We build special machines to order, one at a time. A mill that weaves wide cloth has asked us for an overhead gantry handler that carries its long steel rollers from station to station.

1. Quantity: one machine, with no repeat planned.
2. Rollers: 200 mm diameter, 5,800 mm long, about 270 kg. Rate each lift for 500 kg, since heavier rollers will follow.
3. Stations: three in a row, at 0, 2,870 and 5,170 mm along the line. The roller lies across the line, with its axis 1,125 mm above the floor. The station supports are at most 1,060 mm high. They leave the roller's middle 4,700 mm free above a height of 900 mm, and 4,500 mm above 500 mm.
4. Rollers also arrive at the first station on a trolley, with their axis at 700 mm.
5. Two rollers must be able to hang in the air at once and move independently.
6. A carried roller passes over loaded stations with at least 500 mm clear.
7. Grip points adjust under power between 3.6 and 3.9 m apart. The roller surface must not be marked.
8. Speeds: at least 0.7 m/s along the line and 0.2 m/s in lift.
9. Set-down within 5 mm of the station's centre.
10. No roller may fall when power or air fails.
11. Floor plot 12.5 by 14 m, free height 7 m. The floor is flat within 10 mm, has no pit, and carries 22 t in all.
12. Guarding to ISO 13857 and ISO 13855. Each long side needs a protected opening beside the first station, at least 1.6 m wide and 2 m high.
13. Supply: 400 V three-phase, 63 A; compressed air at 6 bar.
14. Two shifts a day, indoors, with textile lint in the air.
15. Middle price class: sound standard drives, and no money spent on looks. Any mill fitter should be able to get spare parts.

# The design

**What the loads come to**

I estimate 1,585 kg for the masts, gripper beam and heads that rise with a roller. With 500 kg of payload, the lift carries 2,085 kg × 9.81 = 20.5 kN. The bridge adds about 1,600 kg, so 3,685 kg travels and each runway takes 18.1 kN. The worst case for the frame is both bridges loaded and close together.

**Design decisions**

1. **Two bridges on shared runways.** One bridge with two grippers would cost less, but it cannot move two rollers independently, and the station pitches differ (2,870 and 2,300 mm). Range finders stop the bridges at 1,000 mm between caps, or 2,190 mm between centres, so they can work at neighbouring stations. The far bridge cannot reach the first station; the near one reaches all three.

2. **Half portals, open in the middle.** The masts rise to 6,112 mm. A closed portal would need its crossbeam above that, on columns about 1.3 m taller. Instead, jibs reach in from columns 8,300 mm apart and stop over the runways. The masts pass the jib seats with 160 mm to spare. The price is a tipping moment on each column.
   - With one bridge at a portal and the other 2,190 mm away, a jib carries about 33 kN at 2,800 mm. Unbraced, its 300 × 150 × 8 tube would sag 15 mm. With the knee brace, at most 1,050 mm hangs free, and the bending stress is 33 × 1.05 / 520 cm³ = 67 MPa.
   - A 200 × 8 column standing alone would see 33 × 2.8 / 362 cm³ = 255 MPa. Outriggers, a top tie at the front and a closed rear portal share this moment.

3. **Runways of flange, web and box.** Rollers run on a 230 mm flange, a 180 × 15 web gives them room, and a 200 × 100 × 8 box stiffens the top. Over the 5,400 mm span, both bridges give 31 kNm, 38 MPa and about 3 mm of sag. The three members are butted at different places, so no two welds line up. Slotted seats (12 mm each way) and shims set line and height.

4. **Travel by rack, on both sides at once.** Driven wheels can slip and lose the station; a module 4 rack cannot.
   - One 2.2 kW motor through 22:1 drives both pinions by a cross shaft, which keeps the bridge square. Force is 14.5 × 22 × 0.95 / 0.12 m = 2.5 kN. After rolling drag of about a hundredth of the weight, that accelerates 3,685 kg at 0.6 m/s². Speed is 0.83 m/s.
   - Only the left truck has side rollers. The right one floats 10 mm each way, since I expect the load to close the gauge by about 4 mm.
   - Head-on, two loaded bridges bring 2 × ½ × 3,685 × 0.83² = 2,540 J. Their four buffers take 3,200 J.

5. **Lift by two screw jacks on one shaft.** A rope hoist would let a 5.8 m roller swing. Two masts 1,900 mm apart hold it level, each on a size 35 rail with blocks 960 mm apart.
   - One motor turn lifts 5 mm, so the load asks 20.5 kN × 5 / 2π = 16 Nm, or 20 Nm with losses. The servo gives 24 Nm. Each jack carries 10.2 kN and is rated 25 kN.
   - Ball screws run back under load. The motor brake therefore holds 55 Nm, and each jack has its own 32 Nm brake against its 16 Nm share, in case a shaft fails.
   - The mast arm, 330 mm from screw to mast face, sees about 61 MPa.

6. **Hook jaws that the load keeps shut.** Clamps that rely on air would drop the roller when air fails.
   - The roller lies on polyurethane pads at 45 degrees. Each pad carries 2.45 kN / (2 cos 45°) = 1.7 kN, which puts 3.6 kN into the toggle links. The jaw lever's foot then sees 3.6 kN × 105 mm / 4.8 cm³ = 79 MPa, where S355 plate 20 mm thick yields at 345 MPa.
   - The toggle stands 5 mm past centre, so this force presses it further shut. The jaws dip 15 mm under a resting roller before they open, so the toggle passes centre unloaded.
   - With the air gone, a jolt could still lift the crosshead back over those 5 mm. A spring lock in each cylinder therefore catches the piston at the end of its closing stroke. Only air at the opening port draws it back, and the control lets air in there only once the roller rests or while the jaws are empty.
   - The jaws swing 16 degrees, which leaves about 60 mm each side of a 200 mm roller.
   - Two fixed forks, 260 mm wide at the throat, limit how far the roller can sit off centre.

7. **Heads on opposed screws.** A right-hand and a left-hand 32 × 10 ball screw on one worm gear motor move both heads equally, 3,240 to 4,380 mm apart at the buffers. The drive can push 12.4 kN at peak; the end bearings take 20 kN.

8. **Guarding.** A 2 m fence runs all round. Its mesh is 40 × 40 where a gripper comes near. Light curtains of 30 mm resolution close the two openings.
   - At full speed a bridge takes 1.06 s to stop, too long for the 1,010 mm between its tray ends and the curtains. Within 2,100 mm of the first station, the inverters therefore hold travel to a safely limited 0.3 m/s.
   - Farther off, full speed asks for 1,600 × (1.06 + 0.1) + 128 = 1,984 mm. A bridge that is stopped on its way to the openings runs on for 520 mm, which leaves its tray ends about 2,000 mm from them.

**Making a single machine**

- Frame, bridges and beams: S355 tube, sawn and mitred, with laser-cut plates. No tooling is needed. Closed tubes in the masts and gripper beams get vent holes.
- Joints: 20 mm flanges on tapped plates 20 or 25 mm thick, so no nut is needed inside a tube.
- Runways: welded, stress relieved and straightened, then treads and rack seat ground.
- Rail seats: 20 mm flats, milled down 5 mm after welding, with a shoulder to line up the rail.
- Shafts and eccentric bushes: turned from C45. Pinions: hobbed from 42CrMo4.
- Crossheads and pivot bushes: phosphor bronze.
- Bought: motors, gearboxes, jacks, ball screws, rails, racks, sealed track rollers, bearing units, cylinders, energy chains, sensors.

**Cables and air**

Eight lines serve each bridge: a power and an encoder cable for each of three motors, a control cable and an air hose. They climb a column to a tray on the jibs, then run through a chain to the bridge. A second chain follows the lift, and one more serves each head.

**Assembly and service**

1. Stand the half portals' columns on jack screws; bolt on jibs, braces, outriggers and ties.
2. Hang the runways, add the front and rear frames, shim and align, then grout the feet.
3. Build each bridge on the bench, hoist it, fit its load rollers and set their eccentrics.
4. Push the masts up into their blocks, fit the stop plates and bolt on the screws.
5. Bolt the finished gripper beam under the masts.
6. Fit trays, chains, cables and fence; reference the axes and prove the load.

Track rollers and motors unbolt singly. The jack brakes hold the beam while the lift motor is off. Before anyone works under it, its jaws are emptied and it is set 2,300 mm up on two telescopic steel props, which come with the machine. They stand under the cross members 1,250 mm either side of its middle. They are EN 1065 class E30: each is rated 30 kN, and the whole beam weighs 1,585 kg × 9.81 = 15.5 kN.

**Check against the brief**

| Need | Verdict |
|---|---|
| 500 kg a lift | Lift, jaws and runways: met by calculation. Columns and anchors under full load: not met until the whole frame is calculated |
| Stations and trolley | Met: roller axis travels from 640 to 2,060 mm between the limit switches. At the trolley the beam passes only 25 mm over the station supports, so the control stops the lift there, with the jaws' centre at 685 mm |
| Two rollers at once | Met for movement: each bridge has its own drives, and they stop 2,190 mm apart where the closest stations are 2,300 mm apart |
| 500 mm clear over stations | Met: 660 mm at the carrying height |
| Grip points 3.6 to 3.9 m | Met. Beyond 4,190 mm, or 3,990 mm at the trolley, the jaws would hit the station supports, so the control stops the heads at 3,950 mm |
| No marks on rollers | To be tested on the pads. The forks are painted steel and can touch a roller that lies off centre; they need a soft lining, which isn't in the model yet |
| Speeds | Lift: met, 0.25 m/s. Travel: met at 0.83 m/s away from the openings, not met within 2,100 mm of the first station, where the control holds it to 0.3 m/s. Crossing that stretch takes 7 s instead of 2.5 s. This stays open: we must ask the mill whether that will do; if not, the curtains must stand farther out |
| Set-down within 5 mm | To be tested |
| Power or air failure | To be tested. Brakes and toggles hold by calculation, and the spring locks in the cylinders keep the toggles shut without air |
| Plot and height | Met: 11.26 × 12.39 m, 6.11 m |
| Floor | Level: met, 15 mm of adjustment each way. Load: to be checked once the frame is calculated. It is about 20 t by the weights of its parts, or 21 t with both payloads, on 16 feet. Two more outriggers, at 0.28 t each like those across the line at the other columns, would make it 21.6 t of the 22 t allowed |
| Openings | Met: 1.81 m wide at 2 m height, between the cables on the left side |
| Guarding standards | Not met at full speed near the openings; met by calculation at the 0.3 m/s that the control allows there. A tray end comes within 1,010 mm of the curtain plane; at 1.6 m/s that allows 0.63 s. Rated torque and drag, 2,890 N, need 3,685 × 0.83 / 2,890 = 1.06 s from full speed, but 0.38 s from 0.3 m/s. With 0.1 s for the control's response and 128 / 1,600 = 0.08 s for the reach allowance, that makes 0.56 s. Stopping times must be measured before use, and the limit lowered if they are longer. Reaching over the fence: not met at the rear. ISO 13857 asks for up to 600 mm behind a 2 m fence, and on its buffers the far bridge's heads come within about 470 mm. That fence must be higher, or the travel end sooner |
| Supply | Met in steady running: 2 × (16 + 5 + 1.2) = 44 A. Not met with both lifts starting together: 2 × 32 = 64 A. The control must stagger their starts, and the peak with travel must be worked out. Air: met, the cylinders are made for 6 bar |
| Lint, two shifts | To be tested. Track rollers are sealed and rail blocks have wipers, but racks and screws lie open and need covers, which the model lacks. The life of rollers, rails and screws must be calculated |
| Price class | Not costed; a priced parts list is needed before release. Spares: mostly catalogue parts, but delivery of the left-hand jacks and ball screws must be asked of suppliers |

The weakest point of the layout is how columns, outriggers and ties share the tipping moment. The columns at the first station have outriggers only along the line, not across it. I will measure the gauge under full load before handover. Before any steel is cut, the whole frame and its anchors must be calculated with both bridges loaded and close together, at the first station and along the line; if they fall short, these columns need outriggers across the line too.

The model that follows has no outriggers across the line at the first station, and it leaves out the two props. We will not release it for building until the frame is calculated and the rear fence, fork linings and covers are settled, nor for use until the speed limit is proved and the props are there.

design.py (build123d, millimetres) builds the pieces and their assembly, and ends with product, the parts list, where each made piece names the folder of its shop programs. Part 1 of 6:

FILE: design.py
"""Overhead gantry handler for long rollers: two bridges under two runways, each with a lift and a gripper beam."""

from collections import defaultdict, namedtuple
from math import acos, atan2, cos, degrees, hypot, pi, radians, sin, sqrt, tan

from build123d import *


X, Y, Z = Vector(1, 0, 0), Vector(0, 1, 0), Vector(0, 0, 1)
BOTH = (-1, 1)
HAND, FACING = {-1: "left", 1: "right"}, {-1: "front", 1: "rear"}
UP = (Align.CENTER, Align.CENTER, Align.MIN)
DOWN = (Align.CENTER, Align.CENTER, Align.MAX)

Bar = namedtuple("Bar", "w h wall length start end", defaults=(0, 0))  # along x; wall 0 is solid; start and end are mitres
Slab = namedtuple("Slab", "l w t")
Bore = namedtuple("Bore", "kind d at along depth pitch blind", defaults=(None, False))
Key = namedtuple("Key", "shaft l w t deep")  # DIN 6885 A; deep is its seat in the shaft

COARSE = {4: 0.7, 6: 1, 8: 1.25, 10: 1.5, 12: 1.75, 14: 2, 16: 2, 20: 2.5}  # ISO 261
CLEARANCE = {4: 4.5, 6: 6.6, 8: 9, 10: 11, 12: 13.5, 16: 17.5, 20: 22}  # ISO 273, medium
HEX_HEAD = {8: (13, 5.3), 10: (16, 6.4), 12: (18, 7.5), 14: (21, 8.8), 16: (24, 10)}  # ISO 4017: across flats, height
CAP_HEAD = {4: (7, 3), 8: (13, 6), 10: (16, 8), 12: (18, 10), 20: (30, 17)}  # ISO 4762: diameter, key


def grid(dx, dy, x=0, y=0):
    return sorted({(x + i * dx / 2, y + j * dy / 2) for i in BOTH for j in BOTH})


def row(count, pitch, x=0, y=0):
    return [(x + (i - (count - 1) / 2) * pitch, y) for i in range(count)]


def polar(radius, angle, x=0, y=0):
    return x + radius * cos(radians(angle)), y + radius * sin(radians(angle))


def moved(points, dx=0, dy=0):
    return [(x + dx, y + dy) for x, y in points]


def clear(size, points, top, depth=None):
    return [Bore("drill", CLEARANCE[size], Vector(*p, top), -Z, depth or top) for p in points]


def tapped(size, points, top, depth=None, pitch=None):
    return [Bore("tap", size, Vector(*p, top), -Z, depth or top, pitch or COARSE[size]) for p in points]


def reamed(size, points, top, depth=None):
    return [Bore("ream", size, Vector(*p, top), -Z, depth or top) for p in points]


def vent(top, x=0, y=0):
    return clear(8, [(x, y)], top)  # lets the air out of a welded tube


def key_top(key):
    return key.shaft / 2 - key.deep + key.t


def key_at(key):
    """From a shaft's end to the middle of the key there."""
    return KEY_END + key.l / 2


def root_reach(flat):
    """From the middle of a flat's bevel to its root face."""
    return flat.w / 2 * tan(radians(WELD_BEVEL)) - ROOT_STOCK


def root_plane(flat):
    """The root face of a bevelled flat, looking out of it."""
    return Plane(X * (flat.length + root_reach(flat)), z_dir=X) if flat.end else Plane(-X * root_reach(flat), z_dir=-X)


def butted(flat, joint):
    """The two lengths of a flat whose bevelled ends meet at their root faces."""
    back = root_reach(flat)
    return flat._replace(length=joint - back, end=WELD_BEVEL), flat._replace(length=flat.length - joint - back, start=-WELD_BEVEL)


# ---------------------------------------------------------------- frame
HEIGHT = 5200
COLUMN_X = 4150
PORTAL_Y = (0, 2400, 7800)
FRONT_Y = -2500
FRONT_HEIGHT = 4730
REAR_HEIGHT = 4440
REAR_X = 2900
RUNWAY_X = 1350
POST = 200  # columns, outriggers and side ties, EN 10219
JIB_H, JIB_W = 300, 150
WALL = 8
CORNER = 10
FLANGE_T = 20
PAD_T = 25  # tapped pads on tubes: a bolt engages 20 and stays 5 clear of the wall
JOINT, PAD_JOINT = 2 * FLANGE_T, PAD_T + FLANGE_T
RIB_T = 12
RIB_TOE = 15
LEAD_IN, EDGE = 1, 0.5
KEY_END, KEY_ROOF = 3, 0.3  # a key's distance from the end of its shaft, and the room over it

BASE = Slab(400, 400, 25)
ANCHORS = grid(320, 320)
LEVELLERS, LEVELLER_L = grid(210, 320), 60  # four jack screws set each base plate plumb and to height
GROUT = Slab(380, 380, 20)  # poured under it afterwards; takes up 15 of floor error each way
FOOT_Z = GROUT.t + BASE.t
ANCHOR_ROD, FENCE_ROD = (20, 85), (10, 35)  # thread and height over the floor
WASHER_T, HEAVY_WASHER_T = 3, 6
SEAT = Slab(360, 360, FLANGE_T)
SEAT_BOLTS = grid(220, 280)
SEAT_RIB_X = 160
SLOT_W, SLOT_TRAVEL = 22, 12  # a runway slides each way under its jibs, to line and gauge
PACK_T = 5  # leaves of 0.5 to 2 set its height at each stool; the pack is drawn as one sheet
BRACE_FLANGE = Slab(620, 280, FLANGE_T)
BRACE_PAD = BRACE_FLANGE._replace(t=PAD_T)
BRACE_BOLTS = grid(540, 220)
SIDE_FLANGE = Slab(350, 220, FLANGE_T)
SIDE_PAD = SIDE_FLANGE._replace(w=190, t=PAD_T)
SIDE_BOLTS = grid(270, 140)
FOOT_GUSSET = Slab(90, 250, RIB_T)
HEAD_GUSSET = Slab(70, 130, RIB_T)
JIB_RIB = Slab(100, 190, RIB_T)
BRACE_RIB = Slab(60, 170, RIB_T)
GUSSET_Y = 45
LUG = Slab(110, 45, FLANGE_T)  # width, height of the eye
LUG_EYE, JIB_LUG_X = 50, 1430

JIB_Z = HEIGHT - JIB_H
FRONT_JIB_Z = FRONT_HEIGHT - JIB_H
REAR_BEAM_Z = REAR_HEIGHT - JIB_H
REACH = COLUMN_X - RUNWAY_X
OVERHANG = 170
JIB_CAP = Slab(JIB_H - WALL, JIB_W - WALL, 8)
TALL_COLUMN = Bar(POST, POST, WALL, JIB_Z - JOINT - FOOT_Z)
FRONT_COLUMN = Bar(POST, POST, WALL, FRONT_JIB_Z - JOINT - FOOT_Z)
REAR_COLUMN = Bar(POST, POST, WALL, REAR_BEAM_Z - JOINT - FOOT_Z)
INNER_POST = Bar(POST, POST, WALL, 1400)
INNER_POST_X, STUB_Z = 400, 3950
POST_STUB = Bar(POST, JIB_W, WALL, INNER_POST_X - POST - PAD_JOINT)
POST_CAP = Slab(POST - WALL, POST - WALL, 8)
JIB = Bar(JIB_H, JIB_W, WALL, REACH + 2 * OVERHANG)
FRONT_JIB = Bar(JIB_H, JIB_W, WALL, 2000)
REAR_BEAM = Bar(JIB_H, JIB_W, WALL, REAR_X + OVERHANG)  # two lengths, butt welded

BRACE_ANGLE, KNEE_ANGLE = 41, 45
LONG_BRACE = Bar(JIB_H, JIB_W, WALL, 2330, BRACE_ANGLE, BRACE_ANGLE - 90)
MIDDLE_BRACE = Bar(JIB_H, JIB_W, WALL, 1600, BRACE_ANGLE, BRACE_ANGLE - 90)
SHORT_BRACE = Bar(250, JIB_W, WALL, 1280, KNEE_ANGLE, KNEE_ANGLE - 90)

SLANT = 60
LOW_Z, HIGH_Z = 2780, 3680  # where outriggers and ties meet the columns
ROOT = POST / 2 + PAD_JOINT
SIDE_SPREAD = 1280
OUTRIGGER_SLANT = Bar(POST, POST, WALL, 1600, -SLANT / 2, (90 - SLANT) / 2)
SLANT_RUN, SLANT_DROP = polar(OUTRIGGER_SLANT.length, SLANT)
LONG_OUTRIGGER_ARM = Bar(POST, POST, WALL, -FRONT_Y - SLANT_RUN - ROOT, 0, SLANT / 2)
SHORT_OUTRIGGER_ARM = Bar(POST, POST, WALL, SIDE_SPREAD - SLANT_RUN - ROOT, 0, SLANT / 2)
SHORT_OUTRIGGER_LEG = Bar(POST, POST, WALL, LOW_Z - SLANT_DROP - FOOT_Z, (SLANT - 90) / 2)
LONG_OUTRIGGER_LEG = Bar(POST, POST, WALL, HIGH_Z - SLANT_DROP - FOOT_Z, (SLANT - 90) / 2)
DOUBLER_T = 8
KNEE_OUTLINE = [(40, -50), (-200, -50), (-200, -90), (10, -240), (40, -240)]
SHIN_OUTLINE = [(-40, 150), (-200, 150), (-200, 120), (-100, -160), (-40, -160)]

TIE_SLOPE = degrees(atan2(HIGH_Z - LOW_Z, PORTAL_Y[2] - PORTAL_Y[1] - 2 * ROOT))
LEVEL_TIE = Bar(POST, POST, WALL, PORTAL_Y[1] - PORTAL_Y[0] - 2 * ROOT)
SLOPING_TIE = Bar(POST, POST, WALL, (HIGH_Z - LOW_Z) / sin(radians(TIE_SLOPE)), -TIE_SLOPE, -TIE_SLOPE)
TOP_TIE = Bar(JIB_W, JIB_W, WALL, 2 * (RUNWAY_X + OVERHANG))
TOP_TIE_Y = -870
TIE_CAP = Slab(JIB_W - WALL, JIB_W - WALL, 8)
U_TUBE, U_DEPTH, U_Z = 100, 850, 2620
U_TIE_ARM = Bar(U_TUBE, U_TUBE, WALL, U_DEPTH - ROOT, 0, 45)
U_TIE_BAR = Bar(U_TUBE, U_TUBE, WALL, 2 * RUNWAY_X, -45, 45)
FISH_PLATE = Slab(200, 70, 10)

# ---------------------------------------------------------------- runways
RUNWAY_Z = 4460
RUNWAY_LENGTH = 10000
RUNWAY_START = FRONT_Y - OVERHANG + FRONT_JIB.length + JOINT
RUNWAY_END = RUNWAY_START + RUNWAY_LENGTH
REAR_Y = RUNWAY_END + JOINT + JIB_W / 2
# Flange, web and box are butted at three different places, the flange where the long span bends least. Each joint is a 60 degree V,
# welded right through and dressed flush; the box's V is left off
WELD_BEVEL, FLANGE_JOINT, WEB_JOINT = 30, 4050, 4500  # from the runway's start
ROOT_STOCK = 0.5  # ground off each bevel's feather edge, for a root face of 0.9
# The welded runway is stress relieved and straightened; then its four treads and the rack's seat are ground from end to end, and masked from the paint
FLANGE_FLAT, WEB_FLAT = Bar(20, 230, 0, RUNWAY_LENGTH), Bar(15, 180, 0, RUNWAY_LENGTH)  # the flange is a bright flat, EN 10278 h11
TREADS, TRACK_STOCK = (45, 55), 0.5  # under and on the flange
TRACK_T, TRACK_W = FLANGE_FLAT.w - 2 * TRACK_STOCK, FLANGE_FLAT.h
SHORT_RUNWAY_FLANGE, RUNWAY_FLANGE = butted(FLANGE_FLAT, FLANGE_JOINT)
SHORT_RUNWAY_WEB, RUNWAY_WEB = butted(WEB_FLAT, WEB_JOINT)
GUIDING_SIDE = -1  # on the other runway the trucks float 10 each way; the load closes the gauge by 4
RUNWAY_BOX = Bar(200, 100, WALL, RUNWAY_LENGTH / 2)
TRACK_Z = RUNWAY_Z + TRACK_T
WEB_Z = TRACK_Z + TRACK_STOCK
BOX_Z = WEB_Z + RUNWAY_WEB.h + RUNWAY_BOX.h / 2
HANGER = Slab(340, JIB_Z - JOINT - PACK_T - BOX_Z - RUNWAY_BOX.h / 2, RIB_T)
HANGER_FOOT, HANGER_Y = 116, 70
SPLICE = Slab(340, 340, FLANGE_T)  # width, height over the runway's underside
SPLICE_DROP, STOP_DROP, STOP_W = 80, 240, 140
SPLICE_BOLTS = grid(280, 200, 0, 180)
SPLICE_HOLE = 26  # 5 of play each way, under heavy washers
STOP_GUSSET = Slab(60, 115, FLANGE_T)
FLAG, FLAG_Z = Slab(250, 120, 6), BOX_Z + 25  # stands out level from the box; its switch looks up at it, clear of all other steel
TRAVEL_TRIP = 130  # the switch trips this far before the buffer, 35 beyond the first station

MODULE, TEETH, PRESSURE, BACKLASH = 4, 60, 20, 0.5
TOOTH = pi * MODULE
PINION_R = MODULE * TEETH / 2
RACK_W, RACK_PITCH_LINE, RACK_TEETH, RACK_START = 39, 35, 720, -560
RACK_LENGTH = RACK_TEETH * TOOTH
TRACK_WAYS = [(up, k * (TRACK_W - w) / 2, w) for up, w in zip(BOTH, TREADS) for k in BOTH] + [(-1, -0.5, RACK_W + 1)]  # face, middle and width of each ground way of the flange

RACK_STRIP = Bar(25, 25, 0, 4520)  # two lengths that start at the middle of the rack
RACK_PIECES, RACK_SINK, RACK_DOWEL, RACK_DOWEL_SPAN = 9, 11, (8, 60), 900  # each length has four screws and two dowels
RACK_HOLE_Z = TRACK_STOCK + RACK_STRIP.w / 2
RACK_SCREWS = row(4 * RACK_PIECES, RACK_LENGTH / RACK_PIECES / 4, RACK_LENGTH / 2, RACK_HOLE_Z)
RACK_DOWELS = [spot for x, _ in row(RACK_PIECES, RACK_LENGTH / RACK_PIECES, RACK_LENGTH / 2) for spot in row(2, RACK_DOWEL_SPAN, x, RACK_HOLE_Z)]

TRAY_X, TRAY_GAP = 1270, 5
TRAY_PAD = Slab(80, 140, 15)
TRAY_SCREWS = grid(50, 90)
SHORT_TRAY = Bar(160, 60, 5, PORTAL_Y[1] - PORTAL_Y[0] - 2 * TRAY_GAP)
LONG_TRAY = SHORT_TRAY._replace(length=PORTAL_Y[2] - PORTAL_Y[1] - 2 * TRAY_GAP)
TRAY_CHAIN_AT = 1300  # the fixed end of a travel chain along its long tray

# ---------------------------------------------------------------- bought units
Bearing = namedtuple("Bearing", "bore side bolts hole bolt flange hub_d hub rim start top grub")
UCF208 = Bearing(40, 130, 102, 16, 14, 16, 100, 36, 51.8, 2, 51.2, 8)
GRUB_END = 5
SUPPORT = Slab(79, 79, 27)  # FK25: a pair of angular contact bearings that takes a ball screw's thrust both ways
SUPPORT_D, SUPPORT_SPIGOT, SUPPORT_DEEP, SUPPORT_SINK = 98, 63, 30, 13
SUPPORT_COLLAR, SUPPORT_COLLAR_T, SUPPORT_NUT_T, SUPPORT_PITCH = 32, 5, 15, 1.5
SUPPORT_SCREWS = [polar(80 / 2, a) for a in range(45, 360, 90)]

CHAIN_W, CHAIN_H = 125, 50  # energy chains, 75 wide inside
CHAIN_END, CHAIN_TAIL = Slab(80, CHAIN_W + 8, 3), 50  # an end bracket, and how far it reaches behind the last link
CHAIN_SCREWS = grid(0, 90, -30)
CHAIN_Z = CHAIN_END.t + CHAIN_H / 2

RAIL_W, RAIL_H, RAIL_WAIST, RAIL_PITCH, RAIL_SINK = 34, 29, 25, 80, 12  # ISO 12090, size 35
BLOCK = Slab(112.4, 70, 55)
BLOCK_STEEL, BLOCK_GAP, BLOCK_DEEP = 80, 7.5, 12
BLOCK_SCREWS = grid(50, 50)
SEAT_STOCK = 5  # milled, and the last of it ground, off the rail seats of the stress relieved weldment; it leaves a shoulder for the rail
SHIM_T, GRIND_STOCK = 2, 0.5  # ground to fit at assembly
BLOCK_SHIM = Slab(BLOCK_STEEL, BLOCK.w, SHIM_T)

ROLLER_D, ROLLER_W, ROLLER_COLLAR = 72, 29, 0.8  # NUKR 72
ROLLER_GAP = 0.2  # set at the counter rollers and the inner side rollers
STUD_D, STUD_L, STUD_THREAD, STUD_PITCH = 24, 49.4, 25, 1.5
STUD_HEAD, STUD_WASHER_T = 44, 4
ECCENTRIC = 1.5  # each stud sits in a bush that is turned to set mesh and play, and locked by the stud's nut
ECCENTRIC_D, ECCENTRIC_L, ECCENTRIC_HEX, ECCENTRIC_T = 32, 19, 46, 12
BUFFER_D, BUFFER_H, BUFFER_THREAD, BUFFER_STUD = 75, 50, 12, 37
TRAVEL_BUFFER = 100  # diameter and length
SENSOR_D, SENSOR_PITCH, SENSOR_NOSE, SENSOR_TAIL = 18, 1, 28, 45
SENSOR_GAP, SWITCH_LUG = 6, Slab(60, 50, 10)
JUNCTION = Slab(200, 150, 130)
BOX_PLATE = Slab(270, 150, 12)
BOX_SCREWS = grid(234, 0)
EAR_T = 6

CYLINDER_E, CYLINDER_BODY, CYLINDER_CAP, CYLINDER_BORE, STROKE = 75, 221, 40.5, 63, 100  # ISO 15552
CYLINDER_SCREWS = grid(56.5, 56.5)
CYLINDER_PORT, CYLINDER_PORTS = 55, (-CYLINDER_CAP / 2, CYLINDER_CAP / 2 - CYLINDER_BODY)
END_LOCK_D, END_LOCK = 26, 60  # a spring lock in the front cap holds the piston where the jaws are shut; it passes the slide's window
COLLAR_D, COLLAR_H = 45, 27
ROD_D, ROD_OUT, ROD_THREAD, ROD_PITCH, ROD_TIP = 20, 37, 16, 1.5, 32

# ---------------------------------------------------------------- bridges
BRIDGE_Y = {"near": 1750, "far": 8000}
FEED_SIDE = {"near": 1, "far": -1}
DECK_Z = 4020
DRIVE_Z = DECK_Z + FLANGE_T
BEAM_Y = 290
BRIDGE_BEAM = Bar(120, 200, WALL, 3000)
BEAM_IN, BEAM_OUT = BEAM_Y - BRIDGE_BEAM.w / 2, BEAM_Y + BRIDGE_BEAM.w / 2
BRIDGE_END = Slab(2 * BEAM_OUT, BRIDGE_BEAM.h, 15)
TRUCK_SEAT = Slab(290, 840, FLANGE_T)
TRUCK_BOLTS = grid(160, 320)
TRUCK_DOWELS, TRUCK_DOWEL = grid(0, 380), (12, 35)  # reamed once the truck stands square
TRUCK_RIB_X = 75
TRUCK_Z = DECK_Z + JOINT
TRUCK_TUBE = Bar(250, 100, WALL, 1140)
TRUCK_CAP = Slab(TRUCK_TUBE.w, 280, 25)
BUFFER_Z = 4285
RANGE_FINDER = (80, 150)  # in the caps that face the other bridge
BUFFER_Y = TRUCK_TUBE.length / 2 + TRUCK_CAP.t + TRAVEL_BUFFER
FREE_RUN = BRIDGE_Y["far"] - BRIDGE_Y["near"] - 2 * BUFFER_Y
TRAVEL_RANGE = {"near": (RUNWAY_START + BUFFER_Y - BRIDGE_Y["near"], FREE_RUN), "far": (-FREE_RUN, RUNWAY_END - BUFFER_Y - BRIDGE_Y["far"])}
CHEEK = Slab(180, 520, FLANGE_T)
CHEEK_Y = 420
CHEEK_IN = TRUCK_TUBE.w / 2
CHEEK_OUT = CHEEK_IN + CHEEK.t
MIDDLE_CHEEK = CHEEK._replace(w=240)
CHEEK_RIB = Slab(130, 505, RIB_T)
CHEEK_KNEE = 150
MIDDLE_RIB = CHEEK_RIB._replace(w=360)
INNER_RIB = CHEEK_RIB._replace(l=50)
SKIRT = Slab(hypot(CHEEK_RIB.l - RIB_TOE, CHEEK_KNEE), CHEEK.l - 2 * RIB_T, 6)
GUIDE_SHELF = Slab(CHEEK.t + CHEEK_RIB.l, CHEEK.l, FLANGE_T)
GUIDE_ARM_W, SIDE_ROLLER_Y = 60, 280  # two pairs of side rollers, far apart, keep the bridge square
LOAD_Z = TRACK_Z + ROLLER_D / 2
COUNTER_Z = RUNWAY_Z - ROLLER_GAP - ROLLER_D / 2
SIDE_ROLLER_X = (TRACK_W + ROLLER_D) / 2
FINGER = Slab(60, 115, 10)
SWITCH_X = CHEEK_OUT - (CHEEK.t - FINGER.t) / 2 + SWITCH_LUG.l / 2  # from the runway's middle
SWITCH_Z = FLAG_Z - SENSOR_GAP - SENSOR_NOSE
FLAG_AT = BUFFER_Y - CHEEK_Y + TRAVEL_TRIP - FLAG.l / 2
OUTER_END = {"near": -1, "far": 1}  # the end of each bridge that faces the runway's end

SHAFT_D, SHAFT_PLAY, SHAFT_HOLE = 40, 0.04, 56
SHAFT_Z = RUNWAY_Z - RACK_PITCH_LINE - PINION_R
PINION_W, PINION_HUB_D, PINION_HUB = 40, 80, 30
KEY, TYRE_KEY = Key(SHAFT_D, 50, 12, 8, 5), Key(SHAFT_D, 40, 12, 8, 5)
PINION_GRIP, PINION_SHOULDER = 0.02, 48  # the pinion is pressed on, between a shoulder and a sleeve that reach to the bearings
GEARBOX_OUT, SHAFT_GAP = 200, 10
TYRE_X, TYRE_D, TYRE_L, TYRE_HUB, TYRE_HUB_L = 1095, 235, 100, 100, 15
CROSS_SHAFT_L = TYRE_X - GEARBOX_OUT - 1.5 * SHAFT_GAP
PINION_SHAFT_L = 450
PINION_AT = RUNWAY_X - PINION_W / 2 - TYRE_X - SHAFT_GAP / 2  # along its shaft
KEY_AT = PINION_AT + (PINION_W + PINION_HUB) / 2
BEARING_IN = CHEEK_OUT + UCF208.start
SHOULDER_FROM, SHOULDER_TO = PINION_AT + PINION_W + PINION_HUB, PINION_AT + PINION_W / 2 + BEARING_IN
SLEEVE_D, SLEEVE_WALL, SLEEVE_L = 48.3, 4, BEARING_IN - PINION_W / 2  # ground to length at assembly
BRACKET_X, BRACKET_W, BRACKET_Z = 890, 145, 3900
BRACKET_SIDE = Slab(150, 495, 15)
BRACKET_TOP = Slab(BRACKET_W, BRACKET_SIDE.l, RIB_T)
BRACKET_FRONT = Slab(BRACKET_W - 2 * BRACKET_SIDE.t, 150, RIB_T)
SHELF = Slab(620, 310, FLANGE_T)
SHELF_Y = -445
SHELF_GUSSET = Slab(240, 180, RIB_T)
GEARBOX_FOOT = Slab(340, 250, 20)
GEARBOX_BOLTS = grid(290, 190)
GEARBOX_H, GEARBOX_W, GEARBOX_AXIS = 520, 220, SHAFT_Z - DRIVE_Z
SHAFT_COUPLING, LINE_COUPLING = (80, 110), (50, 70)  # diameter, length
MOTOR_FLANGE, MOTOR_SPIGOT, MOTOR_SHAFT, MOTOR_SHAFT_L, MOTOR_L = 250, 180, 28, 60, 480  # IEC 100, B5
MOTOR_SCREWS = [polar(215 / 2, a) for a in range(45, 360, 90)]
MOTOR_FLANGE_T = 15
EYE_POST = Bar(100, 100, WALL, 490)
EYE_POST_X = 385
POST_LID = Slab(120, 120, RIB_T)
TOW_ARM = Bar(80, 80, 5, 1590)
TOW_X = 1090
TOW_CAP = Slab(90, 90, RIB_T)
TOW_SCREWS = grid(44, 44)
TOW_PLATE = Slab(300, 240, 8)
TOW_Z = DECK_Z + TOW_ARM.length + TOW_CAP.t
TOW_CHAIN_Y = 140
BRIDGE_BOX_X, BRIDGE_BOX_Y = 60, 335

# ---------------------------------------------------------------- lift
MAST_X = 950
BEAM_TOP = 2450
MAST_FOOT = Slab(300, 300, FLANGE_T)
MAST_BOLTS = grid(230, 230)
MAST_Z = BEAM_TOP + JOINT
MAST = Bar(120, 120, WALL, 3050)
MAST_IN = MAST_X - MAST.w / 2
MAST_HEAD = Slab(MAST.w, MAST.h, FLANGE_T)
MAST_TOP = MAST_Z + MAST.length + MAST_HEAD.t
MAST_SCREWS = grid(56, 56)
MAST_STOP = Bar(MAST.h, 40, 0, 310)
MAST_SEAT = Bar(50, 20, 0, 1360)  # two lengths on a mast
SEAT_T = MAST_SEAT.h - SEAT_STOCK
MAST_RAIL_Z, MAST_RAIL_L = 2810, 2 * MAST_SEAT.length
ARM_Z = 2630
MAST_ARM = Bar(100, 80, WALL, 410)
ARM_PAD = Slab(360, 130, FLANGE_T)
ARM_CAP = Slab(MAST_ARM.w - WALL, MAST_ARM.h - WALL, 6)
ARM_GUSSET = Slab(80, ARM_Z - MAST_ARM.h / 2 - MAST_Z, RIB_T)
ARM_TOP = ARM_Z + MAST_ARM.h / 2 + ARM_PAD.t
ARM_PAD_X = MAST_IN - MAST_ARM.length + ARM_PAD.l / 2
RAIL_X = MAST_IN - SEAT_T
GUIDE_X = RAIL_X - BLOCK.t - SHIM_T
GUIDE_LOW, GUIDE_HIGH, GUIDE_FRONT, GUIDE_TAPER = 3260, 4490, 100, 230
BLOCK_Z = (3440, 4400)
GUIDE_RIB = Slab(130, GUIDE_HIGH - GUIDE_LOW, RIB_T)
GUIDE_RIB_Y = 66
LIFT_SWITCH_Y, LIFT_TRIP = 100, 40  # a switch trips this far before each buffer
LIFT_FLAG, LIFT_FLAG_X = Bar(60, 50, 0, 130), GUIDE_X - FLANGE_T + SENSOR_NOSE + SENSOR_GAP
STOP_SHELF = Slab(120, 2 * GUIDE_RIB_Y + RIB_T, FLANGE_T)
STOP_X = GUIDE_X - STOP_SHELF.l / 2
GUIDE_TIE = Bar(100, 120, WALL, 2 * (GUIDE_X - FLANGE_T))
GUIDE_TIES = {"near": (Z,), "far": (-Z, Z)}  # below and above the deck
JACK_X, LIFT_DRIVE_X = 560, -220
DRIVE_PLATE = Slab(200, 560, FLANGE_T)
JACK_FOOT = Slab(180, 240, 20)
JACK_BOLTS = grid(130, 200)
JACK_Z = DRIVE_Z + SHIM_T
JACK_AXIS, JACK_OUT, JACK_H, JACK_CUBE = 90, 120, 250, 150
LINE_D = 25
LINE_KEY = Key(LINE_D, 25, 8, 7, 4)
JACK_BRAKE_D, JACK_BRAKE_L, JACK_BRAKE_PLUG = 148, 55, 86  # 32 N m on each jack, against 16 from the load
SPINDLE_D, SPINDLE_LEAD, SPINDLE_L = 40, 20, 2650
SPINDLE_FLANGE, SPINDLE_FLANGE_T = 125, 20
SPINDLE_SCREWS = grid(66, 66)
LONG_LINE_L = JACK_X - LIFT_DRIVE_X - 2 * (JACK_OUT + SHAFT_GAP)
SHORT_LINE_L = JACK_X + LIFT_DRIVE_X - 2 * (JACK_OUT + SHAFT_GAP)
LIFT_BOX_H = 430
SERVO, SERVO_SPIGOT, SERVO_SHAFT, SERVO_SHAFT_L, SERVO_L = 142, 130, 24, 50, 500
SERVO_PLUG, SERVO_PLUG_Z = 110, 390
SERVO_SCREWS = [polar(165 / 2, a) for a in range(45, 360, 90)]
LIFT_RANGE = (GUIDE_HIGH + STOP_SHELF.t + BUFFER_H - MAST_TOP, GUIDE_LOW - STOP_SHELF.t - BUFFER_H - ARM_TOP)
BRIDGE_TROUGH = Bar(160, 60, 3, 1400)  # the two legs of the lift chain stand in troughs that face each other
MAST_TROUGH = BRIDGE_TROUGH._replace(length=2200)
LIFT_CHAIN_Y = -(MAST.h + MAST_TROUGH.w) / 2
BRIDGE_TROUGH_AT, MAST_TROUGH_AT = (380, DECK_Z - BRIDGE_BEAM.h), (940, 3130)  # back and lower end
BRIDGE_CHAIN_AT, MAST_CHAIN_AT = 680, 70  # the chain's ends along them

# ---------------------------------------------------------------- gripper beam
BEAM_LOW, CHORD_Y = 2000, 260
TOP_CHORD = Bar(80, 80, 6, 5200)
BOTTOM_CHORD = Bar(TOP_CHORD.w, 120, 5, TOP_CHORD.length)
BEAM_END = TOP_CHORD.length / 2
UPRIGHT = Bar(TOP_CHORD.w, TOP_CHORD.w, 5, BEAM_TOP - BEAM_LOW - TOP_CHORD.h - BOTTOM_CHORD.h)
CROSS_MEMBER = Bar(TOP_CHORD.w, TOP_CHORD.h, 6, 2 * CHORD_Y - TOP_CHORD.w)
FORK_X, INNER_X, END_X = 630, 1250, BEAM_END - UPRIGHT.w / 2
UPRIGHT_X = (FORK_X, INNER_X, 1880, END_X)
CHORD_CAP = Slab(TOP_CHORD.w, BEAM_TOP - BEAM_LOW, 6)
BEAM_W = 2 * CHORD_Y + TOP_CHORD.w
MAST_PAD = Slab(MAST_FOOT.l, BEAM_W - 40, FLANGE_T)
MOTOR_PLATE = Slab(400, BEAM_W - 40, 15)
MOTOR_WINDOW = (250, 250, 40)  # length, width, offset across
SPREAD_BOLTS = grid(300, 220, 0, MOTOR_WINDOW[2])
SCREW_Y, SCREW_Z, SCREW_D, SCREW_LEAD = 75, 2290, 32, 10
SPREAD_OUT, SPREAD_AXIS = 110, SCREW_Z - BEAM_TOP - MOTOR_PLATE.t
SCREW_JOURNAL = 85
SCREW_L = BEAM_END - SUPPORT_DEEP - SUPPORT_COLLAR_T + SCREW_JOURNAL - SPREAD_OUT - SHAFT_GAP
NUT_D, NUT_L, NUT_FLANGE, NUT_FLANGE_T = 50, 90, 80, 14  # DIN 69051
NUT_SCREWS = [polar(65 / 2, a) for a in (0, 45, 135, 180, 225, 315)]
BEARING_PLATE = Slab(CROSS_MEMBER.length, 2 * (BEAM_TOP - TOP_CHORD.h - SCREW_Z), 15)
SLIDE_SEAT = Bar(MAST_SEAT.w, MAST_SEAT.h, 0, 1200)
SLIDE_RAIL_X = 1320
FORK = Slab(BEAM_W, 530, 15)
FORK_THROAT, FORK_MOUTH = 130, 210
FORK_RISE = 30  # the throat's crown clears a roller of 220 while the jaws dip under it
FORK_BAR = Bar(60, 60, 5, 2 * FORK_X - FORK.t)
BOX_SHELF = Slab(BOX_PLATE.l, BEAM_W - 40, 10)
BEAM_BOX = (-330, -130)
LOOP_TRAY = Slab(760, 160, 4)
LOOP_TRAY_H, LOOP_TRAY_R, LOOP_CHAIN_AT = 55, 6, 340
CHAIN_POST = Bar(60, 60, 5, 300)

# ---------------------------------------------------------------- heads and jaws; heights count from the roller's axis
WORK_D, WORK_WALL, WORK_L, WORK_Z = 200, 10, 5800, 1600
HEAD_X = 1950
SLIDE_Z = BEAM_TOP + SEAT_T + BLOCK.t + SHIM_T - WORK_Z
SLIDE = Slab(560, 640, 15)
SLIDE_BLOCKS = grid(360, 2 * CHORD_Y)
SLIDE_WINDOW = 130
SLIDE_RIB = Slab(SLIDE.l, 80, 10)
CHAIN_POST_X = 230
CHAIN_PLATE = Slab(200, 140, 10)
VALVE = Slab(400, 100, 140)
VALVE_AT, HEAD_BOX_AT = (30, -150), (-130, 140)
VALVE_SCREWS = grid(430, 0)
HEAD_SIDE = Slab(380, 240, FLANGE_T)  # width, height of its lower edge
HEAD_WINDOW = (200, 150, 490)
HEAD_BUFFER = (-75, BEAM_TOP - TOP_CHORD.h / 2 - WORK_Z)
HEAD_IN = SLIDE.l / 2 - HEAD_SIDE.t
SPREAD_RANGE = (INNER_X + CROSS_MEMBER.w / 2 + BUFFER_H + SLIDE.l / 2 - HEAD_X, END_X - CROSS_MEMBER.w / 2 - BUFFER_H - SLIDE.l / 2 - HEAD_X)
SPREAD_SWITCH_Y, SPREAD_TRIP = (BEAM_W + SWITCH_LUG.l) / 2, 15  # a switch trips this far before each buffer
SPREAD_SWITCH_X = [HEAD_X + travel + end * (LIFT_FLAG.length / 2 - SPREAD_TRIP) for end, travel in zip(BOTH, SPREAD_RANGE)]
SPREAD_SWITCH_Z = WORK_Z + SLIDE_Z - LIFT_FLAG.w - SENSOR_GAP - SENSOR_NOSE
PIVOT, LEVER_PIN, CROSS_PIN = (110, 300), (150, 440), (30, 435)  # the toggle stands 5 past centre
JAW_PLAY, LINK_PLAY = 1, 0.3  # along their pins, on each side
BUSH_BORE, BUSH_D, BUSH_FLANGE, BUSH_FLANGE_T, BUSH_GRIP = 20.1, 25, 36, 5, 0.07  # pressing in closes the bore by the grip
SHOULDER_D, SHOULDER_L, SHOULDER_THREAD, SHOULDER_TIP = 20, 30, 16, 22  # ISO 7379
JAW_OUT = HEAD_IN - BUSH_FLANGE_T - JAW_PLAY
JAW_T, JAW_BACK, JAW_THROAT, JAW_LOW, JAW_WAIST, JAW_BOSS = 20, 185, 125, -135, 150, 50
JAW_TUBE = Bar(70, 70, 8, 2 * (JAW_OUT - JAW_T))
PAD_ANGLE = 45
JAW_PAD = Bar(50, 8, 0, 2 * JAW_OUT)
PAD_BAR = Bar(JAW_PAD.w, 15, 0, 2 * JAW_OUT)
JAW_FACE = Slab(2 * JAW_OUT, JAW_WAIST - JAW_LOW, 8)
JAW_WINDOW, JAW_SILL = 210, 60
LEVER_T, LEVER_EYE, LEVER_FOOT = 20, 24, 38
PIN_D, PIN_PLAY, PIN_HEAD, PIN_HEAD_T, PIN_TAIL = 16, 0.05, 24, 4, 4
CLIP_GROOVE, CLIP_W = 15.2, 1.1  # DIN 471
LINK = Slab(hypot(LEVER_PIN[0] - CROSS_PIN[0], LEVER_PIN[1] - CROSS_PIN[1]), 44, 8)
CROSSHEAD = Slab(108, 55, 25)  # width, height over the pins
CROSSHEAD_H, GUIDE_PLAY = 80, 0.05  # it slides in a frame that takes the side load of the jaws off the piston rod
GUIDE_OUTLINE, GUIDE_SILL, GUIDE_CORNER = [(78, 350), (78, 480), (110, 540)], 372, 10
GUIDE_GAP = CROSSHEAD.l + 2 * GUIDE_PLAY
PIN_GRIP = CROSSHEAD.t + 2 * (LINK.t + LINK_PLAY)
ROD_IN = 22  # sets the toggle; a nut locks it
CYLINDER_Z = CROSS_PIN[1] + CROSSHEAD.w + ROD_TIP - ROD_IN + ROD_OUT + STROKE
CYLINDER_SHELF = Slab(2 * HEAD_IN, 240, 15)
ROLLER_SENSOR_X = 150

# ---------------------------------------------------------------- fence and stations
FENCE_H, FENCE_GAP, FENCE_TUBE = 2000, 130, 35
FENCE_BOLT_Z, FENCE_ACCESS = (450, 1250), 16
FENCE_LUG = Slab(50, 50, FLANGE_T)
FENCE_FOOT = Slab(100, 220, 8)
FENCE_ANCHORS = grid(0, 150)
FENCE_POST = Bar(60, 60, 8, FENCE_H - FENCE_FOOT.t)
STILE = Bar(FENCE_TUBE, FENCE_TUBE, 2, FENCE_H - FENCE_GAP)
WIDE_RAIL = STILE._replace(length=(REACH - POST - FENCE_POST.w) / 2 - FENCE_LUG.t - 2 * FENCE_TUBE)
MIDDLE_RAIL = STILE._replace(length=(2 * RUNWAY_X - POST - FENCE_POST.w) / 2 - FENCE_LUG.t - 2 * FENCE_TUBE)
NARROW_RAIL = STILE._replace(length=SIDE_SPREAD - POST - 2 * FENCE_LUG.t - 2 * FENCE_TUBE)
# The sides and the rear are fenced like the front
LUG_SHIFT, BOX_SHIFT = 50, 65  # where lugs and a junction box share a column's face
CORNER_X = COLUMN_X - LUG_SHIFT
SHORT_RAIL = STILE._replace(length=(PORTAL_Y[1] - PORTAL_Y[0] - POST - FENCE_POST.w) / 2 - FENCE_LUG.t - 2 * FENCE_TUBE)
SIDE_RAIL = STILE._replace(length=(PORTAL_Y[2] - PORTAL_Y[1] - POST - 2 * FENCE_LUG.t - 3 * FENCE_POST.w) / 4 - 2 * FENCE_TUBE)
CORNER_RAIL = STILE._replace(length=REAR_Y - PORTAL_Y[2] - (POST + FENCE_POST.w) / 2 - FENCE_LUG.t - 2 * FENCE_TUBE)
REAR_RAIL = STILE._replace(length=(2 * REAR_X - POST - 2 * FENCE_LUG.t - 3 * FENCE_POST.w) / 4 - 2 * FENCE_TUBE)
MESH_WIRE, MESH_PITCH = 3, (40, 60)
CLOSE_PITCH = (40, 40)  # passes no arm (ISO 13857), for the sizes of panel that stand within 850 of a gripper
CURTAIN = Slab(2000, 50, FENCE_TUBE)
CURTAIN_Z, CURTAIN_BOLT_Z = 120, (450, 2050)
FIELD, FIELD_Z = Slab(1800, 20, 1), 290  # a bar's window; the lowest beam passes over the foot gussets, under the 300 of ISO 13855
CURTAIN_PLUG, CURTAIN_LANE = 15, 32  # off the bar's middle: its plug in the lower end, and its lead between lug and gusset
CURTAIN_STAY, STAY_Z = Bar(70, 10, 0, 920), 1200
BASE_BOX_Z = 470
STOP_BUTTON_Z, STOP_BUTTON = 1200, 68
BUTTON_SCREWS = grid(96, 0)
BUTTON_PLATE = Slab(130, 80, RIB_T)
STATIONS = {230: True, 3100: False, 5400: True}  # y, and whether a roller lies there
STATION_Z, TRESTLE_X, TRESTLE_FOOT, TRESTLE_VEE = 1125, 2420, 300, 20
DIP = 15  # the jaws open and shut this far under a roller that lies on its station, so that the toggles pass centre unloaded

# ---------------------------------------------------------------- cables
FEED = {"near": (0, X, 1), "far": (2, Y, -1)}  # the portal that the trunk climbs, the face of its column, and its way along the tray
LID_LAP, SOCKET, GLAND = 2, 12, 55
BOX_END, BOX_SIDE = JUNCTION.l / 2 - LID_LAP + SOCKET, JUNCTION.w / 2 - LID_LAP + SOCKET
BEAM_GLAND = BEAM_LOW + BOTTOM_CHORD.h + BOX_SHELF.t + GLAND
COLUMN_GLAND = POST / 2 + BOX_PLATE.t + GLAND
STAND_OFF, TRUNK_BEND, LEAD_BEND = 18, 70, 65
CHAIN_SPARE = 150
LANE_Y = BRIDGE_BOX_Y + 38
TRUNK_SOCKET, MOTOR_SOCKET, PAIR_SOCKET, M12_SOCKET = (66, 36), (56, 32), (24, 36), (15, 15)  # keyed connectors
COLUMN_PLUGS, BRIDGE_PLUGS, SPREAD_PLUG = (44, 64), (15, 45, 75), 42
LIFT_SWITCH_PLUGS = {-1: (0, 22), 1: (44, 66)}
COLUMN_SOCKETS = [*((X * k, 0, TRUNK_SOCKET) for k in BOTH), *((X * k, j * at, M12_SOCKET) for k in BOTH for j in BOTH for at in COLUMN_PLUGS)]
BRIDGE_SOCKETS = [*((X * k, k * (LANE_Y - BRIDGE_BOX_Y), TRUNK_SOCKET) for k in BOTH), (-X, BRIDGE_BOX_Y - BEAM_Y, MOTOR_SOCKET[::-1]), (-Y, -BRIDGE_BOX_X, MOTOR_SOCKET),
                  *((Y, k * at, M12_SOCKET) for k in BOTH for at in BRIDGE_PLUGS),
                  *((-Y, at, M12_SOCKET) for pair in LIFT_SWITCH_PLUGS.values() for at in pair)]
BEAM_SOCKETS = [*((X * k, 0, TRUNK_SOCKET) for k in BOTH), (Y, 0, MOTOR_SOCKET), *((Y, k * at, size) for k in BOTH for at, size in ((70, PAIR_SOCKET), (SPREAD_PLUG, M12_SOCKET)))]
HEAD_SOCKETS = [(-Y, 0, PAIR_SOCKET), *((-Y, k * 50, M12_SOCKET) for k in BOTH), *((X * k, -k * at, M12_SOCKET) for k in BOTH for at in (30, 50))]
HEAD_CHAIN_X, HEAD_CHAIN_REACH = END_X + LOOP_CHAIN_AT, 250
TERMINAL_Y, TERMINAL_Z, SPREAD_TERMINAL = 150, 175, (-140, 280)

# ---------------------------------------------------------------- drives
PAYLOAD = 500
CARRY, LET_GO = 420, 265  # the lift at which a roller travels, and the rise that takes open jaws clear of it
TRAVEL_NM, TRAVEL_RPM, TRAVEL_RATIO = 14.5, 1450, 22
LIFT_NM, LIFT_RPM, LIFT_RATIO, JACK_RATIO = 24, 3000, 2, 2
SPREAD_NM, SPREAD_RPM, SPREAD_RATIO = 2.5, 1400, 7.5

# ---------------------------------------------------------------- drilled, tapped and reamed holes
BASE_PLATE_HOLES = clear(20, ANCHORS, BASE.t) + tapped(20, LEVELLERS, BASE.t) + vent(BASE.t)
CAP_PLATE_HOLES = tapped(16, SEAT_BOLTS, SEAT.t)
SEAT_PLATE_HOLES = clear(16, SEAT_BOLTS, SEAT.t)
BRACE_PAD_HOLES = tapped(16, BRACE_BOLTS, PAD_T)
BRACE_FLANGE_HOLES = clear(16, BRACE_BOLTS, FLANGE_T) + vent(FLANGE_T)
SIDE_PAD_HOLES = tapped(16, SIDE_BOLTS, PAD_T)
SIDE_FLANGE_HOLES = clear(16, SIDE_BOLTS, FLANGE_T) + vent(FLANGE_T)
JIB_CAP_HOLES = vent(JIB_CAP.t, -120)
POST_CAP_HOLES = vent(POST_CAP.t)
TIE_CAP_HOLES = vent(TIE_CAP.t, -45)
ARM_CAP_HOLES = vent(ARM_CAP.t)
POST_LID_HOLES = vent(POST_LID.t, 0, 30)
RUNWAY_END_PLATE_HOLES = tapped(16, SPLICE_BOLTS, SPLICE.t) + vent(SPLICE.t, 0, BOX_Z - RUNWAY_Z) + tapped(BUFFER_THREAD, [(0, BUFFER_Z - RUNWAY_Z)], SPLICE.t)
STRIP_SCREWS, STRIP_DOWELS = ([(x - RACK_LENGTH / 2, 0) for x, _ in spots if x > RACK_LENGTH / 2] for spots in (RACK_SCREWS, RACK_DOWELS))
RACK_STRIP_HOLES = tapped(10, STRIP_SCREWS, RACK_STRIP.h / 2, RACK_STRIP.h) + reamed(RACK_DOWEL[0], STRIP_DOWELS, RACK_STRIP.h / 2, RACK_STRIP.h)
TRAY_PAD_HOLES = tapped(8, TRAY_SCREWS, TRAY_PAD.t)
SHORT_TRAY_SCREWS, LONG_TRAY_SCREWS = ([(x - TRAY_GAP if x > 0 else bar.length + TRAY_GAP + x, y) for x, y in TRAY_SCREWS] for bar in (SHORT_TRAY, LONG_TRAY))
SHORT_TRAY_HOLES = clear(8, SHORT_TRAY_SCREWS, SHORT_TRAY.wall)
LONG_TRAY_HOLES = clear(8, LONG_TRAY_SCREWS + moved(CHAIN_SCREWS, TRAY_CHAIN_AT), LONG_TRAY.wall)
BRIDGE_TROUGH_HOLES = clear(8, moved(CHAIN_SCREWS, BRIDGE_CHAIN_AT), BRIDGE_TROUGH.wall)
MAST_TROUGH_HOLES = clear(8, moved(CHAIN_SCREWS, MAST_CHAIN_AT), MAST_TROUGH.wall)
LOOP_TRAY_SCREWS = TRAY_SCREWS + moved(CHAIN_SCREWS, LOOP_CHAIN_AT)
CHAIN_PLATE_HOLES = tapped(8, CHAIN_SCREWS, CHAIN_PLATE.t)
BOX_PLATE_HOLES = tapped(8, BOX_SCREWS, BOX_PLATE.t)
BUTTON_PLATE_HOLES = tapped(8, BUTTON_SCREWS, BUTTON_PLATE.t)
FENCE_LUG_HOLES = tapped(8, [(0, 0)], FENCE_LUG.t)
FENCE_FOOT_HOLES = clear(10, FENCE_ANCHORS, FENCE_FOOT.t)
FENCE_POST_HOLES, CORNER_POST_HOLES = ([Bore("tap", 8, X * (z - FENCE_FOOT.t) + out * FENCE_POST.w / 2, -out, FENCE_POST.wall, COARSE[8]) for z in FENCE_BOLT_Z for out in faces]
                                       for faces in ((Z, -Z), (Z, Y)))
CURTAIN_SCREWS = [(z - CURTAIN_Z, 0) for z in CURTAIN_BOLT_Z]
FENCE_STILE_HOLES = clear(8, [(z - FENCE_GAP, 0) for z in FENCE_BOLT_Z], STILE.h / 2, STILE.h) + [
    Bore("drill", FENCE_ACCESS, Vector(z - FENCE_GAP, 0, STILE.h / 2), -Z, STILE.wall) for z in FENCE_BOLT_Z]

TRUCK_SEAT_HOLES = clear(16, TRUCK_BOLTS, FLANGE_T) + reamed(TRUCK_DOWEL[0], TRUCK_DOWELS, FLANGE_T)
TRUCK_BASE_HOLES = tapped(16, TRUCK_BOLTS, FLANGE_T) + reamed(TRUCK_DOWEL[0], TRUCK_DOWELS, FLANGE_T)
TRUCK_CAP_HOLES = tapped(BUFFER_THREAD, [(0, BUFFER_Z - TRUCK_Z)], TRUCK_CAP.t) + vent(TRUCK_CAP.t, 0, TRUCK_TUBE.h / 2)
TRUCK_CAP_HOLES += tapped(SENSOR_D, [RANGE_FINDER], TRUCK_CAP.t, pitch=SENSOR_PITCH)
BEARING_BOLTS = grid(UCF208.bolts, UCF208.bolts)
CHEEK_BEARING_HOLES = tapped(UCF208.bolt, [(x, y + SHAFT_Z - TRUCK_Z) for x, y in BEARING_BOLTS], CHEEK.t)
INNER_CHEEK_HOLES = reamed(ECCENTRIC_D, [(0, LOAD_Z - TRUCK_Z)], CHEEK.t)
OUTER_CHEEK_HOLES = INNER_CHEEK_HOLES + reamed(ECCENTRIC_D, [(0, COUNTER_Z - TRUCK_Z)], CHEEK.t)
INNER_DRIVE_CHEEK_HOLES = INNER_CHEEK_HOLES + CHEEK_BEARING_HOLES
OUTER_DRIVE_CHEEK_HOLES = OUTER_CHEEK_HOLES + CHEEK_BEARING_HOLES
GUIDE_SHELF_HOLES = reamed(ECCENTRIC_D, grid(0, 2 * SIDE_ROLLER_Y, SIDE_ROLLER_X), GUIDE_SHELF.t)
ECCENTRIC_HOLES = reamed(STUD_D, [(ECCENTRIC, 0)], ECCENTRIC_T, ECCENTRIC_T + ECCENTRIC_L)
SWITCH_LUG_HOLES = tapped(SENSOR_D, [(0, 0)], SWITCH_LUG.t, pitch=SENSOR_PITCH)
BRACKET_SHAFT = (CHEEK_Y - BEAM_OUT, SHAFT_Z - BRACKET_Z)
BRACKET_SIDE_HOLES = tapped(UCF208.bolt, grid(UCF208.bolts, UCF208.bolts, *BRACKET_SHAFT), BRACKET_SIDE.t)
MOTOR_SHELF_HOLES = tapped(16, [(x, y - CHEEK_Y - SHELF_Y) for x, y in GEARBOX_BOLTS], SHELF.t)
DRIVE_PLATE_HOLES = JACK_PLATE_HOLES = tapped(12, JACK_BOLTS, DRIVE_PLATE.t)
GUIDE_PLATE_HOLES = clear(8, [(x, y + z - GUIDE_LOW) for z in BLOCK_Z for x, y in BLOCK_SCREWS], FLANGE_T) + [
    hole for z in (GUIDE_TIE.h / 2, GUIDE_RIB.w - GUIDE_TIE.h / 2) for hole in vent(FLANGE_T, BEAM_IN - GUIDE_TIE.w / 2, z)]
GUIDE_PLATE_HOLES += tapped(SENSOR_D, [(LIFT_SWITCH_Y, z - GUIDE_LOW) for z in BLOCK_Z], FLANGE_T, pitch=SENSOR_PITCH)
STOP_SHELF_HOLES = tapped(BUFFER_THREAD, [(0, 0)], STOP_SHELF.t)
TOW_CAP_HOLES = tapped(8, TOW_SCREWS, TOW_CAP.t)
TOW_PLATE_HOLES = clear(8, TOW_SCREWS, TOW_PLATE.t) + tapped(8, [(TRAY_X - TOW_X + y, TOW_CHAIN_Y + x) for x, y in CHAIN_SCREWS], TOW_PLATE.t)
PINION_HOLES = [Bore("tap", 8, Vector(PINION_HUB_D / 2, 0, PINION_W + PINION_HUB / 2), -X, PINION_HUB_D / 2 - SHAFT_D / 2, COARSE[8])]

MAST_FOOT_HOLES = clear(16, MAST_BOLTS, FLANGE_T) + vent(FLANGE_T)
MAST_PAD_HOLES = tapped(16, MAST_BOLTS, FLANGE_T)
MAST_HEAD_HOLES = tapped(12, MAST_SCREWS, MAST_HEAD.t)
MAST_STOP_HOLES = clear(12, [(x + MAST.w / 2, y) for x, y in MAST_SCREWS], MAST_STOP.h / 2, MAST_STOP.h)
MAST_RAIL_SCREWS, MAST_SEAT_SCREWS, SLIDE_RAIL_SCREWS = (row(length // RAIL_PITCH, RAIL_PITCH, length / 2) for length in (MAST_RAIL_L, MAST_SEAT.length, SLIDE_SEAT.length))
MAST_SEAT_HOLES = tapped(8, MAST_SEAT_SCREWS, MAST_SEAT.h / 2, MAST_SEAT.h)
SLIDE_SEAT_HOLES = tapped(8, SLIDE_RAIL_SCREWS, SLIDE_SEAT.h / 2, SLIDE_SEAT.h)

ARM_PAD_HOLES = tapped(12, [(x + JACK_X - ARM_PAD_X, y) for x, y in SPINDLE_SCREWS], ARM_PAD.t)
CHORD_CAP_HOLES = vent(CHORD_CAP.t, 0, (CHORD_CAP.w - TOP_CHORD.h) / 2) + vent(CHORD_CAP.t, 0, (BOTTOM_CHORD.h - CHORD_CAP.w) / 2)
UPRIGHT_HOLES, CROSS_MEMBER_HOLES, FORK_BAR_HOLES, CHAIN_POST_HOLES = (clear(6, [(bar.length / 2, 0)], bar.h / 2, bar.wall) for bar in (UPRIGHT, CROSS_MEMBER, FORK_BAR, CHAIN_POST))  # vents
MOTOR_PLATE_HOLES = tapped(12, SPREAD_BOLTS, MOTOR_PLATE.t)
BEARING_PLATE_HOLES = tapped(8, moved(SUPPORT_SCREWS, SCREW_Y), BEARING_PLATE.t)
BOX_SHELF_HOLES = tapped(8, [(x, y + BEAM_BOX[1]) for x, y in BOX_SCREWS], BOX_SHELF.t)
SLIDE_PLATE_HOLES = (clear(8, [(x + u, y + v) for x, y in SLIDE_BLOCKS for u, v in BLOCK_SCREWS], SLIDE.t)
                     + tapped(8, [(x + VALVE_AT[0], y + VALVE_AT[1]) for x, y in VALVE_SCREWS], SLIDE.t)
                     + tapped(8, [(x + HEAD_BOX_AT[0], y + HEAD_BOX_AT[1]) for x, y in BOX_SCREWS], SLIDE.t))
OUTER_HANGER_HOLES = reamed(BUSH_D, grid(2 * PIVOT[0], 0, 0, PIVOT[1]), HEAD_SIDE.t) + tapped(BUFFER_THREAD, [HEAD_BUFFER], HEAD_SIDE.t)
INNER_HANGER_HOLES = OUTER_HANGER_HOLES + tapped(8, [(x + SCREW_Y, y + SCREW_Z - WORK_Z) for x, y in NUT_SCREWS], HEAD_SIDE.t)
CYLINDER_SHELF_HOLES = clear(8, CYLINDER_SCREWS, CYLINDER_SHELF.t) + tapped(SENSOR_D, [(ROLLER_SENSOR_X, 0)], CYLINDER_SHELF.t, pitch=SENSOR_PITCH)
GUIDE_FRAME_HOLES = clear(6, grid(132, 0, 0, 364) + grid(170, 0, 0, 580), FLANGE_T)  # hold it while its ways are milled
JAW_HOOK_HOLES = tapped(SHOULDER_THREAD, [PIVOT], JAW_T)
JAW_LEVER_HOLES = reamed(PIN_D, [LEVER_PIN], LEVER_T)
TOGGLE_LINK_HOLES = reamed(PIN_D, [(0, 0), (LINK.l, 0)], LINK.t)
CROSSHEAD_HOLES = reamed(PIN_D, grid(2 * CROSS_PIN[0], 0), CROSSHEAD.t) + [Bore("tap", ROD_THREAD, Vector(0, CROSSHEAD.w, CROSSHEAD.t / 2), -Y, ROD_IN + 4, ROD_PITCH, True)]

BLOCK_THREADS = tapped(8, BLOCK_SCREWS, BLOCK.t, BLOCK_DEEP)
CYLINDER_THREADS = tapped(8, CYLINDER_SCREWS, 0, 16)
GEARBOX_THREADS = tapped(12, MOTOR_SCREWS, GEARBOX_H, FLANGE_T)
LIFT_BOX_THREADS = tapped(10, SERVO_SCREWS, LIFT_BOX_H, FLANGE_T)
TYRE_THREADS = [Bore("tap", 8, Vector(TYRE_HUB / 2, 0, k * (TYRE_L - TYRE_HUB_L) / 2), -X, TYRE_HUB / 2 - key_top(TYRE_KEY), COARSE[8]) for k in BOTH]
SLEEVE_THREADS = [Bore("tap", 8, Vector(LINE_COUPLING[0] / 2, 0, -SHAFT_GAP / 2 - key_at(LINE_KEY)), -X, LINE_COUPLING[0] / 2 - key_top(LINE_KEY), COARSE[8])]
GRUB_THREADS = [Bore("tap", UCF208.grub, Vector(UCF208.rim / 2, 0, UCF208.top - GRUB_END), -X, (UCF208.rim - UCF208.bore) / 2 + 0.5, COARSE[UCF208.grub])]  # one of two


# ---------------------------------------------------------------- materials and finishes
S355, S235, C45, ALLOY, BRONZE, TPU = "structural steel S355", "mild steel S235", "steel C45", "alloy steel 42CrMo4", "phosphor bronze", "TPU"
WHITE, YELLOW, ORANGE = "#eceee4 paint", "#e6c619 paint", "#e07818 paint"
BLACK, HOSE = "black rubber", "#27364f plastic"
GREY, DARK, TRACK, MOTOR_GREY = "#aab09c paint", "#3c4042 paint", "#625f4c paint", "#2c3532 paint"


# ================================================================ features that many pieces share
def stock(bar):
    """Length of stock that holds both mitres."""
    return bar.length + (2 * bar.w if bar.start or bar.end else 0)


def profile(bar):
    """Section of a cold-formed tube or a flat, where its stock begins."""
    with BuildSketch(Plane.YZ.offset((bar.length - stock(bar)) / 2)) as sketch:
        if bar.wall:
            RectangleRounded(bar.w, bar.h, 2 * bar.wall)
            RectangleRounded(bar.w - 2 * bar.wall, bar.h - 2 * bar.wall, bar.wall, mode=Mode.SUBTRACT)
        else:
            Rectangle(bar.w, bar.h)
    return sketch.sketch


def mitre(bar):
    split(bisect_by=Plane((0, 0, 0), z_dir=(*polar(1, -bar.start), 0)), keep=Keep.TOP)
    split(bisect_by=Plane((bar.length, 0, 0), z_dir=(*polar(1, -bar.end), 0)), keep=Keep.BOTTOM)


def drill(holes):
    for d, depth in sorted({(hole.d, hole.depth) for hole in holes}):
        with Locations(*[Plane(hole.at, z_dir=hole.along) for hole in holes if (hole.d, hole.depth) == (d, depth)]):
            Cylinder(d / 2, depth, align=UP, mode=Mode.SUBTRACT)


def gusset_outline(size):
    return [(0, 0), (size.l, 0), (size.l, RIB_TOE), (RIB_TOE, size.w), (0, size.w)]


def cheek_rib_outline(size):
    return [(0, 0), (RIB_TOE, 0), (size.l, CHEEK_KNEE), (size.l, size.w), (0, size.w)]


def splice_outline(drop):
    half = [(STOP_W / 2, -drop), (SPLICE.l / 2, 0), (SPLICE.l / 2, SPLICE.w)]
    return half + [(-x, y) for x, y in reversed(half)]


def hexagon(across_flats, height):
    """A bolt head or nut with its corners turned off."""
    corner, cone = across_flats / sqrt(3), 0.062 * across_flats
    with BuildPart() as part:
        with BuildSketch():
            RegularPolygon(corner, 6)
        extrude(amount=height)
        with BuildSketch(Plane.XZ):
            Polygon((0, 0), (0.49 * across_flats, 0), (1.01 * corner, cone), (1.01 * corner, height - cone), (0.49 * across_flats, height), (0, height), align=None)
        revolve(axis=Axis.Z, mode=Mode.INTERSECT)
    return part.part


def socket(key, top):
    with BuildSketch(Plane.XY.offset(top)) as sketch:
        RegularPolygon(key / sqrt(3), 6)
    return sketch.sketch


def hex_bolt(d, length):
    with BuildPart() as part:
        Cylinder(d / 2, length, align=DOWN)
        chamfer(part.edges().sort_by(Axis.Z)[0], 0.6)
        add(hexagon(*HEX_HEAD[d]))
    return part.part
